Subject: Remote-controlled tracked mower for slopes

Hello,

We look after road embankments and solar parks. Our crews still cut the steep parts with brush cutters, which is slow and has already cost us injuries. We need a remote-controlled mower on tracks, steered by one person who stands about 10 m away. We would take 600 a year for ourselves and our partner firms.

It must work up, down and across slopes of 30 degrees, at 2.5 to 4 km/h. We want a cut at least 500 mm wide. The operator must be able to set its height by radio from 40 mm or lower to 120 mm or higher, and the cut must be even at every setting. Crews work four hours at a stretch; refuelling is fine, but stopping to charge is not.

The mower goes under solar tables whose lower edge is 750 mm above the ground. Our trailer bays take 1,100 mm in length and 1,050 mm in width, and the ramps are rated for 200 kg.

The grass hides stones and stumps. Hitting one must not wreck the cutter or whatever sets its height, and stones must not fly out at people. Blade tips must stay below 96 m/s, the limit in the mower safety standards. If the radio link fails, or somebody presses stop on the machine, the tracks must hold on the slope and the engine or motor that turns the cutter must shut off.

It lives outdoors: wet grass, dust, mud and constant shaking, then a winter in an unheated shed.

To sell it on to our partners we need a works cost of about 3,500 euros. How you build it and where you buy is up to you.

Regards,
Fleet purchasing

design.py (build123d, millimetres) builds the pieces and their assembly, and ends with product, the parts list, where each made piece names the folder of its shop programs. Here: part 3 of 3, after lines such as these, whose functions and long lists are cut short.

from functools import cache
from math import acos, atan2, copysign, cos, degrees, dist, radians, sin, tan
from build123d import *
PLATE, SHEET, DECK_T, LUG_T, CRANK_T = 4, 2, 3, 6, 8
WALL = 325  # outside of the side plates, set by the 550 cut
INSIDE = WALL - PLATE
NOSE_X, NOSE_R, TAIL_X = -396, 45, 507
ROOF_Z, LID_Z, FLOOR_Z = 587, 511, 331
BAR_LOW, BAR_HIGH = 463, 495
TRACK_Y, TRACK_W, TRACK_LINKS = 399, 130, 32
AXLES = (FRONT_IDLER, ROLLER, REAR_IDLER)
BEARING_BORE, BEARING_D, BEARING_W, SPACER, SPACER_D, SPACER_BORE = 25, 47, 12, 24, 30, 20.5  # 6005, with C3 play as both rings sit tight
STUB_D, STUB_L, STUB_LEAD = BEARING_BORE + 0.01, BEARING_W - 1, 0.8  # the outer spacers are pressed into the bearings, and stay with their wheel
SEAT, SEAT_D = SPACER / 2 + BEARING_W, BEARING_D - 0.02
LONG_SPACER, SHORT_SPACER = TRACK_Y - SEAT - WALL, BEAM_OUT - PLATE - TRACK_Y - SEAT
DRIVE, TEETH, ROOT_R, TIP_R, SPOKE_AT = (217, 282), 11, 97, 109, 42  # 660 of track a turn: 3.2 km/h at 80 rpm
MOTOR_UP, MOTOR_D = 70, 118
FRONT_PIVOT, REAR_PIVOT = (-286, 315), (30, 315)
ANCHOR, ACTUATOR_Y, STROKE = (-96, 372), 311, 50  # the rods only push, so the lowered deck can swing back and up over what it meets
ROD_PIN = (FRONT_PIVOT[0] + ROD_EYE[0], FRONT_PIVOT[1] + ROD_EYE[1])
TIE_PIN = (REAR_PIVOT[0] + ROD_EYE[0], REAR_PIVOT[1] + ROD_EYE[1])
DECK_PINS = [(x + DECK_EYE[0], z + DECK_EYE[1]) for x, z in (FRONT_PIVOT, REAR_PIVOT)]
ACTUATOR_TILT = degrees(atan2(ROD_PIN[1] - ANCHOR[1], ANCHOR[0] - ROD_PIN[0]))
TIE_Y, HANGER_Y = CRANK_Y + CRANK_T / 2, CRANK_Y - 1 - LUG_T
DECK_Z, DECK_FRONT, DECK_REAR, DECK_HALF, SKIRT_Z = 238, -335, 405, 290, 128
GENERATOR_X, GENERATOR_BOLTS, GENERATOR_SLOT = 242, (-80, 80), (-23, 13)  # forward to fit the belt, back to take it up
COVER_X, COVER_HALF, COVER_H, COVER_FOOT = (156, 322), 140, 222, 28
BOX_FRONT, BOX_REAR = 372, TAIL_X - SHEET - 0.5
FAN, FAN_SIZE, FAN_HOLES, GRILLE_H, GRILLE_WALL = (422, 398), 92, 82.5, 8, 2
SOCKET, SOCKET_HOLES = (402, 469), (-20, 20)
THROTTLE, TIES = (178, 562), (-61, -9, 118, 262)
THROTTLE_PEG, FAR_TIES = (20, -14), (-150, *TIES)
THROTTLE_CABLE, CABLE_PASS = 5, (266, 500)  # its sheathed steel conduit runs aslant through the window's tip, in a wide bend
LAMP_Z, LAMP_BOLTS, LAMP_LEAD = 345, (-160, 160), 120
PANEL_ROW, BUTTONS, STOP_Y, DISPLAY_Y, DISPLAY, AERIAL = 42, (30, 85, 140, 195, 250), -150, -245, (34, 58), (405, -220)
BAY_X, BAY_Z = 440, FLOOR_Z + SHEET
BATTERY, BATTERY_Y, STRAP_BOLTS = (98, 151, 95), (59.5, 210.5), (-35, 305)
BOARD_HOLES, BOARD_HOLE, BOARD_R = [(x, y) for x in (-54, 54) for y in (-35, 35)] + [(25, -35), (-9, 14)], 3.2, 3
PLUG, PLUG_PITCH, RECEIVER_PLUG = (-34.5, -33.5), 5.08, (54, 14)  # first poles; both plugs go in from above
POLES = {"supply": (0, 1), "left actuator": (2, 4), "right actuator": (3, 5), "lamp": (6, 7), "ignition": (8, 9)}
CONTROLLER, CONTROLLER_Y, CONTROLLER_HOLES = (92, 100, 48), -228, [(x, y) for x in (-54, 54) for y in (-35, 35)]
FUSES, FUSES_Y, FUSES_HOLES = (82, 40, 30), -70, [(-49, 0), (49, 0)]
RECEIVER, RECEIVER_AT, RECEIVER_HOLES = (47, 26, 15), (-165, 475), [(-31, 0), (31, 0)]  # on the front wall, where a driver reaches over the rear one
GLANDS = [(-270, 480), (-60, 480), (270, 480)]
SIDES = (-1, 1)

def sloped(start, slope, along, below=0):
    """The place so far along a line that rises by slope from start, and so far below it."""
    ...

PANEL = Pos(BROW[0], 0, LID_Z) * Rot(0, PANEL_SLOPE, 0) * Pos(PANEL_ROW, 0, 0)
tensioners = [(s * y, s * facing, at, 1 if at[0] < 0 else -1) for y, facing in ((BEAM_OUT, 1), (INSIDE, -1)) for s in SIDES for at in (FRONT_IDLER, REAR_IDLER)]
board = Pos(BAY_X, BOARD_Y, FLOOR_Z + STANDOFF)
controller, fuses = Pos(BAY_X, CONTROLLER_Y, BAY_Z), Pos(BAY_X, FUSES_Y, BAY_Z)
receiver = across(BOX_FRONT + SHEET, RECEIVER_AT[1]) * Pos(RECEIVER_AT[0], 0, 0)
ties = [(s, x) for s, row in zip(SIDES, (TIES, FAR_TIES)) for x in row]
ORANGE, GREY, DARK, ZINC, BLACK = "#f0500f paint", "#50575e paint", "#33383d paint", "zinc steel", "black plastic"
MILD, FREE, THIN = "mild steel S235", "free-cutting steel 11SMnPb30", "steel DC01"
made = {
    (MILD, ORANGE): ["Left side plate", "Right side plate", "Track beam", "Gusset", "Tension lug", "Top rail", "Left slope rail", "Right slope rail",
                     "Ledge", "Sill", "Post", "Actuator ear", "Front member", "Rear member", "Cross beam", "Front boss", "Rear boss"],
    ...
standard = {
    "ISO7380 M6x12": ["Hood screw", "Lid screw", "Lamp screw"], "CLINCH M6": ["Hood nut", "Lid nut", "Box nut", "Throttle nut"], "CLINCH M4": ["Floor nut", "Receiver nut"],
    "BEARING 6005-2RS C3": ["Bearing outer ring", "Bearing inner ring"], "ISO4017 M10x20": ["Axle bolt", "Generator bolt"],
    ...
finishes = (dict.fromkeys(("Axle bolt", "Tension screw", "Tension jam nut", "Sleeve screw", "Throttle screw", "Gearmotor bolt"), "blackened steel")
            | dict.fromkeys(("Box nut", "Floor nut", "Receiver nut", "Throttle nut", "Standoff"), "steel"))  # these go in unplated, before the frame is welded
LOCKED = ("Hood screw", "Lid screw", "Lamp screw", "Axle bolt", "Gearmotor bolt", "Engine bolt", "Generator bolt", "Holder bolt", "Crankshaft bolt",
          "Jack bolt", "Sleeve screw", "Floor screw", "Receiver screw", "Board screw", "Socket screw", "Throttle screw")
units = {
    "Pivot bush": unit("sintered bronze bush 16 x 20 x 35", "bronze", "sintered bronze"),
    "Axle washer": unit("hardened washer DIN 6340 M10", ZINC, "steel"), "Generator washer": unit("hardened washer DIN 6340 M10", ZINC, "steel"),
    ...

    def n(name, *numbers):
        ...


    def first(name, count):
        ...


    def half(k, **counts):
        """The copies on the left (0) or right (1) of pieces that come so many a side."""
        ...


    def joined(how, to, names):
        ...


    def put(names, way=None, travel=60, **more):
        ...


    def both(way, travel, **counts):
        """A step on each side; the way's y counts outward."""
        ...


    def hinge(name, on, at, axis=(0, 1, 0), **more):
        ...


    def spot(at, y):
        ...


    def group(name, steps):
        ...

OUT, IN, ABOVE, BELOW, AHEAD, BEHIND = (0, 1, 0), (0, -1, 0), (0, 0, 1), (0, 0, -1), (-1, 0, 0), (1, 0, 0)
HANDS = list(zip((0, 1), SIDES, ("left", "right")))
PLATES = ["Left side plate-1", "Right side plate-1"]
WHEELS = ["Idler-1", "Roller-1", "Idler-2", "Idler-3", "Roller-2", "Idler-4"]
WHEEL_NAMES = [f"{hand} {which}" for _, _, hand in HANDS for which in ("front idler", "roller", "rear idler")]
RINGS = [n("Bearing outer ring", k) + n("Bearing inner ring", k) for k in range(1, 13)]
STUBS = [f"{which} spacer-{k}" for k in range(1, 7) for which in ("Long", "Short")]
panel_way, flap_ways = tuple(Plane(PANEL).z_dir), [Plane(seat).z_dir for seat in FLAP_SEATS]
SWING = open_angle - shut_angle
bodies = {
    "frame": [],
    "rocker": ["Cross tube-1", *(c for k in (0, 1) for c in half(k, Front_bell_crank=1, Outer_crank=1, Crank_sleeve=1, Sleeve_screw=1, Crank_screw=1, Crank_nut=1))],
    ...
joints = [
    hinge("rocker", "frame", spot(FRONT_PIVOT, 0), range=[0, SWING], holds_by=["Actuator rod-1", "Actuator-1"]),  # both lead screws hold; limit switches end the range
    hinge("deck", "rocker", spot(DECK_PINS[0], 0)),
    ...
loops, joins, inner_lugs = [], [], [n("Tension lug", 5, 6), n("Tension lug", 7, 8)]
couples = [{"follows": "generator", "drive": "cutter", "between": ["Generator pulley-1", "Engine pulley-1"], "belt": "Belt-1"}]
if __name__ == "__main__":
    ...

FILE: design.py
    for k, s, hand in HANDS:
        bodies |= {
            f"{hand} drive": half(k, Gearmotor_shaft=1, Sprocket_key=1, Sprocket=1, Sprocket_washer=1, Sprocket_nut=1),
            f"{hand} rear arm": half(k, Rear_bell_crank=1),
            f"{hand} tie": half(k, Tie_rod=1, Clevis=2, Clevis_nut=2, Clevis_pin=1, Clevis_clip=1),
            f"{hand} actuator": half(k, Actuator=1), f"{hand} rod": half(k, Actuator_rod=1),
        }
        joints += [
            hinge(f"{hand} drive", "frame", spot(DRIVE, s * TRACK_Y), IN),
            *(hinge(name, "frame", spot(at, s * TRACK_Y), IN) for name, at in zip(WHEEL_NAMES[3 * k:], AXLES)),
            hinge(f"{hand} rear arm", "frame", spot(REAR_PIVOT, s * TIE_Y)),
            hinge(f"{hand} tie", "rocker", spot(ROD_PIN, s * TIE_Y)),
            hinge(f"{hand} actuator", "frame", spot(ANCHOR, s * ACTUATOR_Y)),
            {"name": f"{hand} rod", "type": "slide", "on": f"{hand} actuator", "moves": f"{hand} rod", "at": spot(ROD_PIN, s * ACTUATOR_Y),
             "axis": spot(sloped((0, 0), -ACTUATOR_TILT, 1), 0), "range": [0, STROKE]},
        ]
        loops += [{"between": [f"{hand} {a}", b], "at": spot(at, s * y), "axis": OUT} for a, b, at, y in (
            ("rod", "rocker", ROD_PIN, ACTUATOR_Y), ("tie", f"{hand} rear arm", TIE_PIN, TIE_Y), ("rear arm", "deck", DECK_PINS[1], TIE_Y))]
        couples += [{"follows": WHEEL_NAMES[w], "drive": f"{hand} drive", "between": [WHEELS[w], f"Sprocket-{k + 1}"], "belt": f"Track-{k + 1}"} for w in range(3 * k, 3 * k + 3)]
        slope_rail, beam = f"{hand.title()} slope rail-1", f"Track beam-{k + 1}"
        joins += [  # all welds are MIG
            *joined("weld", PLATES[k], [beam, slope_rail, "Front member-1", "Rear member-1", "Electrical box-1", *half(k, Gusset=3, Top_rail=1, Ledge=1, Sill=1, Post=3, Front_boss=1, Rear_boss=1)]),
            *joined("weld", beam, half(k, Gusset=3, Tension_lug=2)), *joined("weld", slope_rail, half(k, Top_rail=1)),
            *joined("weld", PLATES[k], inner_lugs[k]), *joined("weld", f"Deck rib-{k + 1}", ["Deck-1", "Baffle-1", "Cross rib-1"]),
            [f"Lid cheek-{k + 1}", "Lid-1", "weld"], [f"Side seal-{k + 1}", f"Lid cheek-{k + 1}", "glue"], *joined("press", f"Lid cheek-{k + 1}", half(k, Lid_nut=2)),
            *joined("weld", f"Sill-{k + 1}", half(k, Post=3)), *joined("weld", f"Post-{3 * k + 3}", ["Rear member-1", "Cross beam-1"]),
            *joined("weld", "Deck-1", half(k, Hanger=2)), *joined("weld", "Cross tube-1", half(k, Front_bell_crank=1)),
            [*half(k, Actuator_ear=1, Ledge=1), "weld"], [*half(k, Crank_sleeve=1, Outer_crank=1), "weld"],
            *([bush, boss, "press"] for bush, boss in zip(half(k, Pivot_bush=2), half(k, Front_boss=1, Rear_boss=1))),
        ]
    joins += [
        *joined("press", "Hood-1", first("Hood nut", 10)), ["Front seal-1", "Lid-1", "glue"], ["Inlet filter-1", "Electrical box-1", "snap"],
        ["Cross beam-1", "Rear member-1", "weld"],  # stitched along the flange and the web
        *joined("weld", "Deck-1", ["Baffle-1", "Cross rib-1", "Generator lug-1"]), *joined("press", "Deck-1", first("Guard stud", 4)),
        *joined("press", "Electrical box-1", first("Box nut", 4) + first("Floor nut", 6) + first("Receiver nut", 2) + first("Standoff", len(BOARD_HOLES))),
        ["Throttle nut-1", PLATES[0], "press"],
        *([RINGS[k][0], WHEELS[k // 2], "press"] for k in range(12)), *([RINGS[k][1], STUBS[k], "press"] for k in range(12)),
        *([f"Cable tie-{k}", PLATES[s > 0], "tie"] for k, (s, _) in enumerate(ties, 1)), ["Battery display-1", "Lid-1", "snap"],
        ["Battery pad-1", "Battery strap-1", "glue"],  # self-adhesive; in use the bolted strap clamps it on the batteries
    ]

    order = [
        *(group(f"{hand} side", [
            put([PLATES[k]]), *[put(["Throttle nut-1"], OUT)] * (s < 0), put(half(k, Front_boss=1, Rear_boss=1), (0, s, 0)), put(half(k, Track_beam=1), (0, s, 0)),
            put(half(k, Gusset=3), ABOVE), put(half(k, Tension_lug=2), (0, s, 0)), put(inner_lugs[k], (0, -s, 0)),
            put(half(k, Top_rail=1, Ledge=1, Sill=1), (0, -s, 0)), put(half(k, Post=3), (0, -s, 0)),
            put([f"{hand.title()} slope rail-1", *half(k, Actuator_ear=1)], (0, -s, 0))]) for k, s, hand in HANDS),
        group("box", [put(["Electrical box-1"]), put(first("Box nut", 4) + first("Floor nut", 6) + first("Standoff", len(BOARD_HOLES)), BELOW, 200),
                      put(first("Receiver nut", 2), AHEAD, 30)]),
        put(["@left side"]), put(["Front member-1", "Rear member-1"], OUT), put(["Cross beam-1"], AHEAD),
        put(["@box"], OUT), put(["@right side"], OUT, 100),  # welded, reamed and coated here
        *both(OUT, 60, Pivot_bush=2),
        *both(OUT, 160, Gearmotor=1, Gearmotor_shaft=1), *both(IN, 60, Gearmotor_bolt=4), put(n("Sprocket key", 1), BEHIND, 15), put(n("Sprocket key", 2), AHEAD, 15),
        *both(OUT, 60, Sprocket=1), *both(OUT, 30, Sprocket_washer=1), *both(OUT, 30, Sprocket_nut=1),
        # Each bearing is pressed onto its spacer, and then into the wheel by a sleeve that passes the collar
        *(group(f"bearing {k + 1}", [put([stub]), put(RINGS[k], (0, -SIDES[k % 2] * SIDES[k // 6], 0), 30)]) for k, stub in enumerate(STUBS)),
        *(group(name, [put([WHEELS[k]]), *(put(names, (0, way * SIDES[k // 3], 0), 70) for names, way in (
            ([f"@bearing {2 * k + 1}"], -1), (n("Centre spacer", k + 1), 1), ([f"@bearing {2 * k + 2}"], 1)))]) for k, name in enumerate(WHEEL_NAMES)),
        *(step for k, name in enumerate(WHEEL_NAMES) for step in (put([f"@{name}"], BELOW, 130), put(n("Axle", k + 1), (0, SIDES[k // 3], 0), 140))),
        put(n("Axle washer", 2, 3), IN, 20), put(n("Axle washer", 1, 4), OUT, 20),
        *(step for k, (_, up, _, way) in enumerate(tensioners, 1) for step in (
            group(f"tensioner {k}", [put(n("Tension block", k)), *(put(n(name, k + skip), (way, 0, 0), 130) for name, skip in (
                ("Tension screw", 0), ("Tension jam nut", 0), ("Tension nut", 0), ("Tension nut", len(tensioners))))]), put([f"@tensioner {k}"], (0, up, 0)))),
        *both(IN, 30, Axle_bolt=3), put(n("Axle bolt", 7, 8, 9), IN), put(n("Axle bolt", 10, 11, 12), OUT),

        group("rocker", [put(["Cross tube-1"]), *both(OUT, 30, Front_bell_crank=1)]), put(["@rocker"], ABOVE, 360),
        *both(IN, 30, Rear_bell_crank=1), *both(OUT, 70, Rear_pivot_pin=1),
        *(put(half(k, Actuator=1, Actuator_rod=1), path=[[-22, 0, 0], [0, 60 * s, 0]]) for k, s, _ in HANDS), *both(OUT, 40, Anchor_pin=1),
        *(step for k, s, hand in HANDS for step in (
            group(f"{hand} tie", [put(half(k, Tie_rod=1)), *(put(n(name, 2 * k + end), way, 40) for name in ("Clevis nut", "Clevis") for end, way in ((1, AHEAD), (2, BEHIND)))]),
            put([f"@{hand} tie"], ABOVE, 220))),
        *(step for k, s, hand in HANDS for step in (
            group(f"{hand} crank", [put(half(k, Outer_crank=1)), put(half(k, Crank_sleeve=1), (0, -s, 0))]), put([f"@{hand} crank"], (0, s, 0), 80))),
        *both(OUT, 90, Front_pivot_pin=1, Sleeve_screw=1, Crank_screw=1), *both(IN, 20, Crank_nut=1), *both(IN, 60, Clevis_pin=1),
        put(half(0, Pivot_clip=2, Anchor_clip=1) + ["Clevis clip-2"], BEHIND, 20), put(half(1, Pivot_clip=2, Anchor_clip=1) + ["Clevis clip-1"], AHEAD, 20),

        group("cutter", [put(["Blade holder-1"]), put(first("Blade", 2), BELOW), put(first("Blade bush", 2), BELOW), put(first("Blade bolt", 2), BELOW),
                         put(first("Blade nut", 2), ABOVE), put(["Blade adapter-1"], ABOVE), put(first("Holder bolt", 2), BELOW)]),
        group("deck", [
            put(["Deck-1"]), put(first("Deck rib", 2), path=[[40, 0, 0], [0, 0, -120]]), put(["Baffle-1", "Cross rib-1"], BELOW, 120),
            put(first("Hanger", 4) + ["Generator lug-1"], ABOVE), put(first("Guard stud", 4), ABOVE),  # the studs go in after coating
            put(["Engine-1", "Crankshaft-1"], ABOVE, 120), put(["Generator-1", "Generator shaft-1"], ABOVE, 100),
            put(first("Engine washer", 3) + first("Generator washer", 2), BELOW), put(first("Engine bolt", 3) + first("Generator bolt", 2), BELOW),
            put(["Crankshaft key-1", "Generator key-1"], BEHIND, 15), put(["Engine pulley-1", "Generator pulley-1"], BELOW, 100),
            put(["Pulley washer-1"], BELOW), put(["Pulley nut-1"], BELOW), put(["Belt-1"], in_place="wound"),  # endless, rolled on with the generator slid forward
            put(["Jack bolt-1"], BEHIND), put(["Belt guard-1"], BELOW, 120), put(first("Guard nut", 4), BELOW),
            put(["@cutter"], BELOW, 100), put(["Crankshaft washer-1"], BELOW), put(["Crankshaft bolt-1"], BELOW),
            put(["Generator cover-1"], ABOVE, 280), put(first("Cover bolt", 4), ABOVE), put(first("Cover nut", 4), BELOW),
            *(put(names, way, 30) for k, way in enumerate(flap_ways) for names in (half(k, Flap=1), half(k, Flap_strip=1), half(k, Flap_bolt=4))),
            *(put(half(k, Flap_nut=4), path=[list(way * -40), [0, 0, -120]]) for k, way in enumerate(flap_ways))]),
        put(["@deck"], BELOW, 520), *both(IN, 30, Deck_pin=2),
        put(half(0, Deck_clip=2), AHEAD, 20), put(half(1, Deck_clip=2), BEHIND, 20),
        put(first("Track", 2), in_place="wound"),  # endless, levered on with the idlers slid inward

        put(["Inlet filter-1"], path=[[-32, 0, 0], [0, 0, 200]]), put(["Fan-1"], OUT, 30), put(["Grille-1", "Charging socket-1"], IN), put(first("Fan screw", 4) + first("Socket screw", 2), IN), put(first("Fan nut", 4), OUT, 15),
        put(["Motor controller-1", "Relay board-1", "Fuse block-1"], ABOVE, 200), put(first("Floor screw", 6) + first("Board screw", len(BOARD_HOLES)), ABOVE, 30),
        put(["Receiver-1"], BEHIND, 140), put(first("Receiver screw", 2), BEHIND, 30),
        put(["Battery-1"], ABOVE, 200), put(["Battery-2"], ABOVE, 200), group("strap", [put(["Battery strap-1"]), put(["Battery pad-1"], BELOW, 110)]),
        put(["@strap"], ABOVE, 200), put(first("Strap bolt", 2), ABOVE), put(first("Strap nut", 2), BELOW, 20),
        put(first("Gland", 3), path=[[-32, 0, 0], [0, 0, 130]]), put(first("Gland nut", 3), BEHIND, 15),
        put(["Throttle-1", "Throttle lever-1"], IN), put(["Throttle screw-1"], IN, 90), put(first("Cable tie", len(ties)), in_place="tied"),
        *(group(f"{hand} cheek", [put(half(k, Lid_cheek=1)), put(half(k, Lid_nut=2), (0, -s, 0))]) for k, s, hand in HANDS),
        group("lid", [put(["Lid-1"]), put(["@left cheek"], BELOW), put(["@right cheek"], BELOW), *both(OUT, 20, Side_seal=1), put(["Front seal-1"], BELOW),
                      put([*first("Panel switch", 5), "Stop switch-1", "Battery display-1"], panel_way),
                      put(first("Panel nut", 6), -Vector(panel_way)), put(["Aerial-1"], ABOVE), put(["Aerial nut-1"], BELOW, 20)]),
        put(["@lid"], ABOVE, 100), *both(OUT, 20, Lid_screw=2), put(n("Lid screw", 5, 6, 7, 8), ABOVE, 20),
        group("hood", [put(["Hood-1"]), *both(IN, 15, Hood_nut=5), put(["Lamp-1"], AHEAD), put(first("Lamp screw", 2), BEHIND, 20)]),
        put(["@hood"], (-1, 0, 1), 300), *both(OUT, 20, Hood_screw=5),
    ]

    def cable(d, finish, *stops):
        """Each stop is a point and a direction, and the body if that isn't the frame."""
        return {"d": d, "finish": finish, "through": [[body[0] if body else "frame", list(at), list(way)] for at, way, *body in stops]}

    def pair(d, *stops, cores=2):
        """Red and black leads side by side."""
        return [cable(d, (RED_WIRE, BLACK_WIRE)[k % 2], *((Vector(at) + Vector(0, (k - (cores - 1) / 2) * d, 0), *rest) for at, *rest in stops)) for k in range(cores)]

    def port(x, y):
        return (controller * Pos(x, y, CONTROLLER[2])).position

    def radio(x):
        return (receiver * Pos(x, 0, RECEIVER[2])).position

    def fuse(x):
        return (fuses * Pos(x, 0, FUSES[2])).position

    def pole(name, k):
        return (board * Pos(PLUG[0] + POLES[name][k] * PLUG_PITCH, PLUG[1], 8)).position

    def plugged(d, name, *stops):
        """A pair that starts on its two poles of the board's plug."""
        return [cable(d, (RED_WIRE, BLACK_WIRE)[k], (pole(name, k), ABOVE), *((Vector(at) + Vector(0, (k - 0.5) * d, 0), *rest) for at, *rest in stops)) for k in (0, 1)]

    def to_switch(k, start, side=-1):
        """A lead from start to one side of a panel switch."""
        y = BUTTONS[k] + 3 * side
        return [(start, ABOVE), *(((BAY_X - 10 + 2 * side, at, post_z + 12), OUT) for at in (-40, y - 20)), (behind_panel(y, 32), panel_way)]

    def switched(k, start, *stops):
        """The two leads that put a panel switch between start and where the stops end."""
        back = [(at, -Vector(way)) for at, way in to_switch(k, start, 1)[:0:-1]]
        return [cable(2, RED_WIRE, *to_switch(k, start)), cable(2, RED_WIRE, *back, *stops)]

    def behind_panel(y, depth):
        return (PANEL * Pos(0, y, -depth)).position

    def through_gland(k):
        run = [((BOX_FRONT + 22, y, post_z + 22), OUT) for y in (-90, GLANDS[k][0] - 30) if GLANDS[k][0] > 0]
        return run + [((x, *GLANDS[k]), AHEAD) for x in (BOX_FRONT + 11, BOX_FRONT - 30)]

    def along_bar(s, row, rise=0):
        return [((x, s * (INSIDE - 7), bar_z + rise), AHEAD) for x in row[::-1]]

    RED_WIRE, BLACK_WIRE, post_z, bar_z = "red rubber", "black rubber", BAY_Z + BATTERY[2] + 6, (BAR_LOW + BAR_HIGH) / 2
    plus, minus, middle = (BAY_X - 35, BATTERY_Y[0] - 62, post_z), (BAY_X + 35, BATTERY_Y[1] + 62, post_z), sum(BATTERY_Y) / 2
    slack = [((338, 20, 474), OUT), ((345, 125, 420), BELOW), ((320, 50, 380), IN)]  # a loop that pays out as the deck drops, ahead of the rear member's flange
    lamp_run = [*through_gland(2), *along_bar(1, FAR_TIES, 6), ((-240, INSIDE - 16, bar_z), AHEAD),
                ((NOSE_X + 22, INSIDE - 20, 435), (-0.3, -0.2, -1)), ((NOSE_X + 22, 170, LAMP_Z + 20), IN), ((NOSE_X + 10, LAMP_LEAD, LAMP_Z), AHEAD)]
    fan_lead, display_lead, apart = Vector(FAN[0] - 30, 25 - INSIDE, FAN[1] + 38), behind_panel(DISPLAY_Y, 16), Vector(0, 0, 2)
    # Batteries, generator and charger meet at the fuse block, ahead of the controller's main relay. The main switch or the stop switch drops that relay:
    # the motors' spring brakes close, and the relay board goes dead and earths the ignition. The other switches: engine off, lamp, fan and display.
    cables = [  # leads that share a gland run in one sleeve; drawn singly and without their plugs and terminal boots
        cable(7, RED_WIRE, (plus, ABOVE), ((plus[0], -35, post_z + 12), IN), (fuse(-32), BELOW)),
        cable(7, BLACK_WIRE, ((BAY_X + 35, plus[1], post_z), ABOVE), ((BAY_X - 35, middle, post_z + 16), OUT), ((BAY_X - 35, minus[1], post_z), BELOW)),
        cable(7, BLACK_WIRE, (minus, ABOVE), *(((BAY_X + 25, y, post_z + 9), IN) for y in (minus[1] - 40, -25)), (fuse(32), BELOW)),
        *pair(7, (fuse(16), ABOVE), (port(20, 42), BELOW)),
        *pair(3, (fuse(0), ABOVE), ((SOCKET[0] + 10, -200, post_z + 10), IN), ((SOCKET[0], 24 - WALL, SOCKET[1]), IN)),
        *pair(5, (fuse(-16), ABOVE), *through_gland(1), *slack, ((GENERATOR_X + 65, 0, DECK_Z + 105), AHEAD, "deck")),
        *pair(1.5, (fuse(25), ABOVE), *through_gland(1), *slack, ((GENERATOR_X + 65, 0, DECK_Z + 115), AHEAD, "deck")),  # from the battery shunt
        *switched(0, port(-20, 42), (behind_panel(STOP_Y + 3, 40), panel_way)), cable(2, BLACK_WIRE, (port(-20, 38), ABOVE), (behind_panel(STOP_Y - 3, 40), panel_way)),
        *switched(1, pole("ignition", 0), (pole("ignition", 1), BELOW)),
        *switched(2, pole("lamp", 0), *lamp_run), cable(2, BLACK_WIRE, (pole("lamp", 1), ABOVE), *((Vector(at) + apart, way) for at, way in lamp_run)),
        *switched(3, port(-38, -38), (fan_lead, IN)), cable(2, BLACK_WIRE, (port(-38, -42), ABOVE), (fan_lead + apart, IN)),
        *switched(4, port(38, -38), (display_lead, panel_way)), cable(2, BLACK_WIRE, (port(38, -42), ABOVE), (behind_panel(DISPLAY_Y - 4, 16), panel_way)),
        *plugged(3, "supply", (port(0, 42), BELOW)),
        *pair(1.5, (radio(0), BEHIND), (port(38, -10), BELOW), cores=3),
        *pair(1.5, (radio(15), BEHIND), ((board * Pos(RECEIVER_PLUG[0], RECEIVER_PLUG[1] + 5, 8)).position, BELOW), cores=5),
        cable(2, BLACK_WIRE, (radio(-15), BEHIND), ((*AERIAL, LID_Z - 12), ABOVE)),
        *(wire for k, s, hand in HANDS for wire in (
            *pair(4, (port(-38, 20 * k), ABOVE), *through_gland(2 * k), ((DRIVE[0] + 18, s * 240, DRIVE[1] + MOTOR_UP + 56), BELOW)),
            *pair(2, (port(-38, 20 * k - 10), ABOVE), *through_gland(2 * k), ((DRIVE[0] + 14, s * 205, DRIVE[1] + MOTOR_UP + 43), BELOW)),  # brake coil
            *plugged(3, f"{hand} actuator", *through_gland(2 * k), *along_bar(s, TIES), ((ANCHOR[0] - 20, s * ACTUATOR_Y, ANCHOR[1] + 58), BELOW, f"{hand} actuator")))),
        *plugged(3, "ignition", *through_gland(1), *slack, ((COVER_X[1], -60, DECK_Z + 150), AHEAD, "deck"), ((149, -60, DECK_Z + 150), AHEAD, "deck")),
        cable(THROTTLE_CABLE, BLACK_WIRE, ((THROTTLE[0] + 41, -WALL - 15, THROTTLE[1] - 36), (1, 0, -0.3)), (spot(CABLE_PASS, PLATE / 2 - WALL), (1, 0.9, -0.6)),
              ((300, -190, 495), OUT), ((228, -110, 490), AHEAD), ((140, -170, 470), (-1, -0.6, -0.6)), ((72, -168, 393), (-0.5, 0.6, -0.6)),
              ((45, -110, DECK_Z + 140), (-0.5, 1, 0), "deck")),  # throttle cable, slack for the deck's travel
    ]

    product = {
        "name": "Remote-controlled tracked mower",
        "yearly": 600,
        "pieces": {
            **{name: {"folder": name.lower().replace(" ", "_"), "material": material, "finish": finish} for (material, finish), names in made.items() for name in names},
            "Generator lug": {"folder": "tension_lug", "material": MILD, "finish": DARK},
            **{name: {"bought": bought + ", thread lock" * (name in LOCKED), "finish": finishes.get(name, ZINC)} for bought, names in standard.items() for name in names},
            **units,
        },
        "bodies": bodies, "joins": joins, "joints": joints, "loops": loops, "couples": couples, "cables": cables, "order": order,
        "spec": {
            "size": [930, 946, 644], "grams": 166000, "volts": 24, "watts": 1000, "use": "vehicle, outdoor", "rpm": 3200,
            "work": [{"drive": "left rod", "by": "motor", "out": "rocker", "travel": 43, "rated": 1500}],
            "loads": [{"joint": "left drive", "newton_metres": 57}, {"joint": "right drive", "newton_metres": 57}, {"joint": "cutter", "newton_metres": 16},
                      {"joint": "left rod", "newtons": 1500}, {"joint": "right rod", "newtons": 1500}],
        },
        "tolerances": {**{name: {"features": [{"at": [SEAT_D / 2, 0, s * (SEAT - BEARING_W / 2)], "size": "JS7"} for s in SIDES]} for name in ("Idler", "Roller")},  # 47 N7
                       **{name: {"features": [{"at": [STUB_D / 2, 0, length + STUB_L / 2], "size": [-0.008, 0.013]}]}  # 25 k7
                          for name, length in (("Long spacer", LONG_SPACER), ("Short spacer", SHORT_SPACER))}},
        "show": [{"light": True, "seconds": 0.5}, {"move": {"rocker": SWING, "throttle": 25}, "seconds": 1.5},
                 {"move": {"cutter": 1440, "left drive": 200, "right drive": 200}, "seconds": 3, "steady": True}, {"move": {"rocker": 0, "throttle": 0}, "seconds": 1.5}],
    }
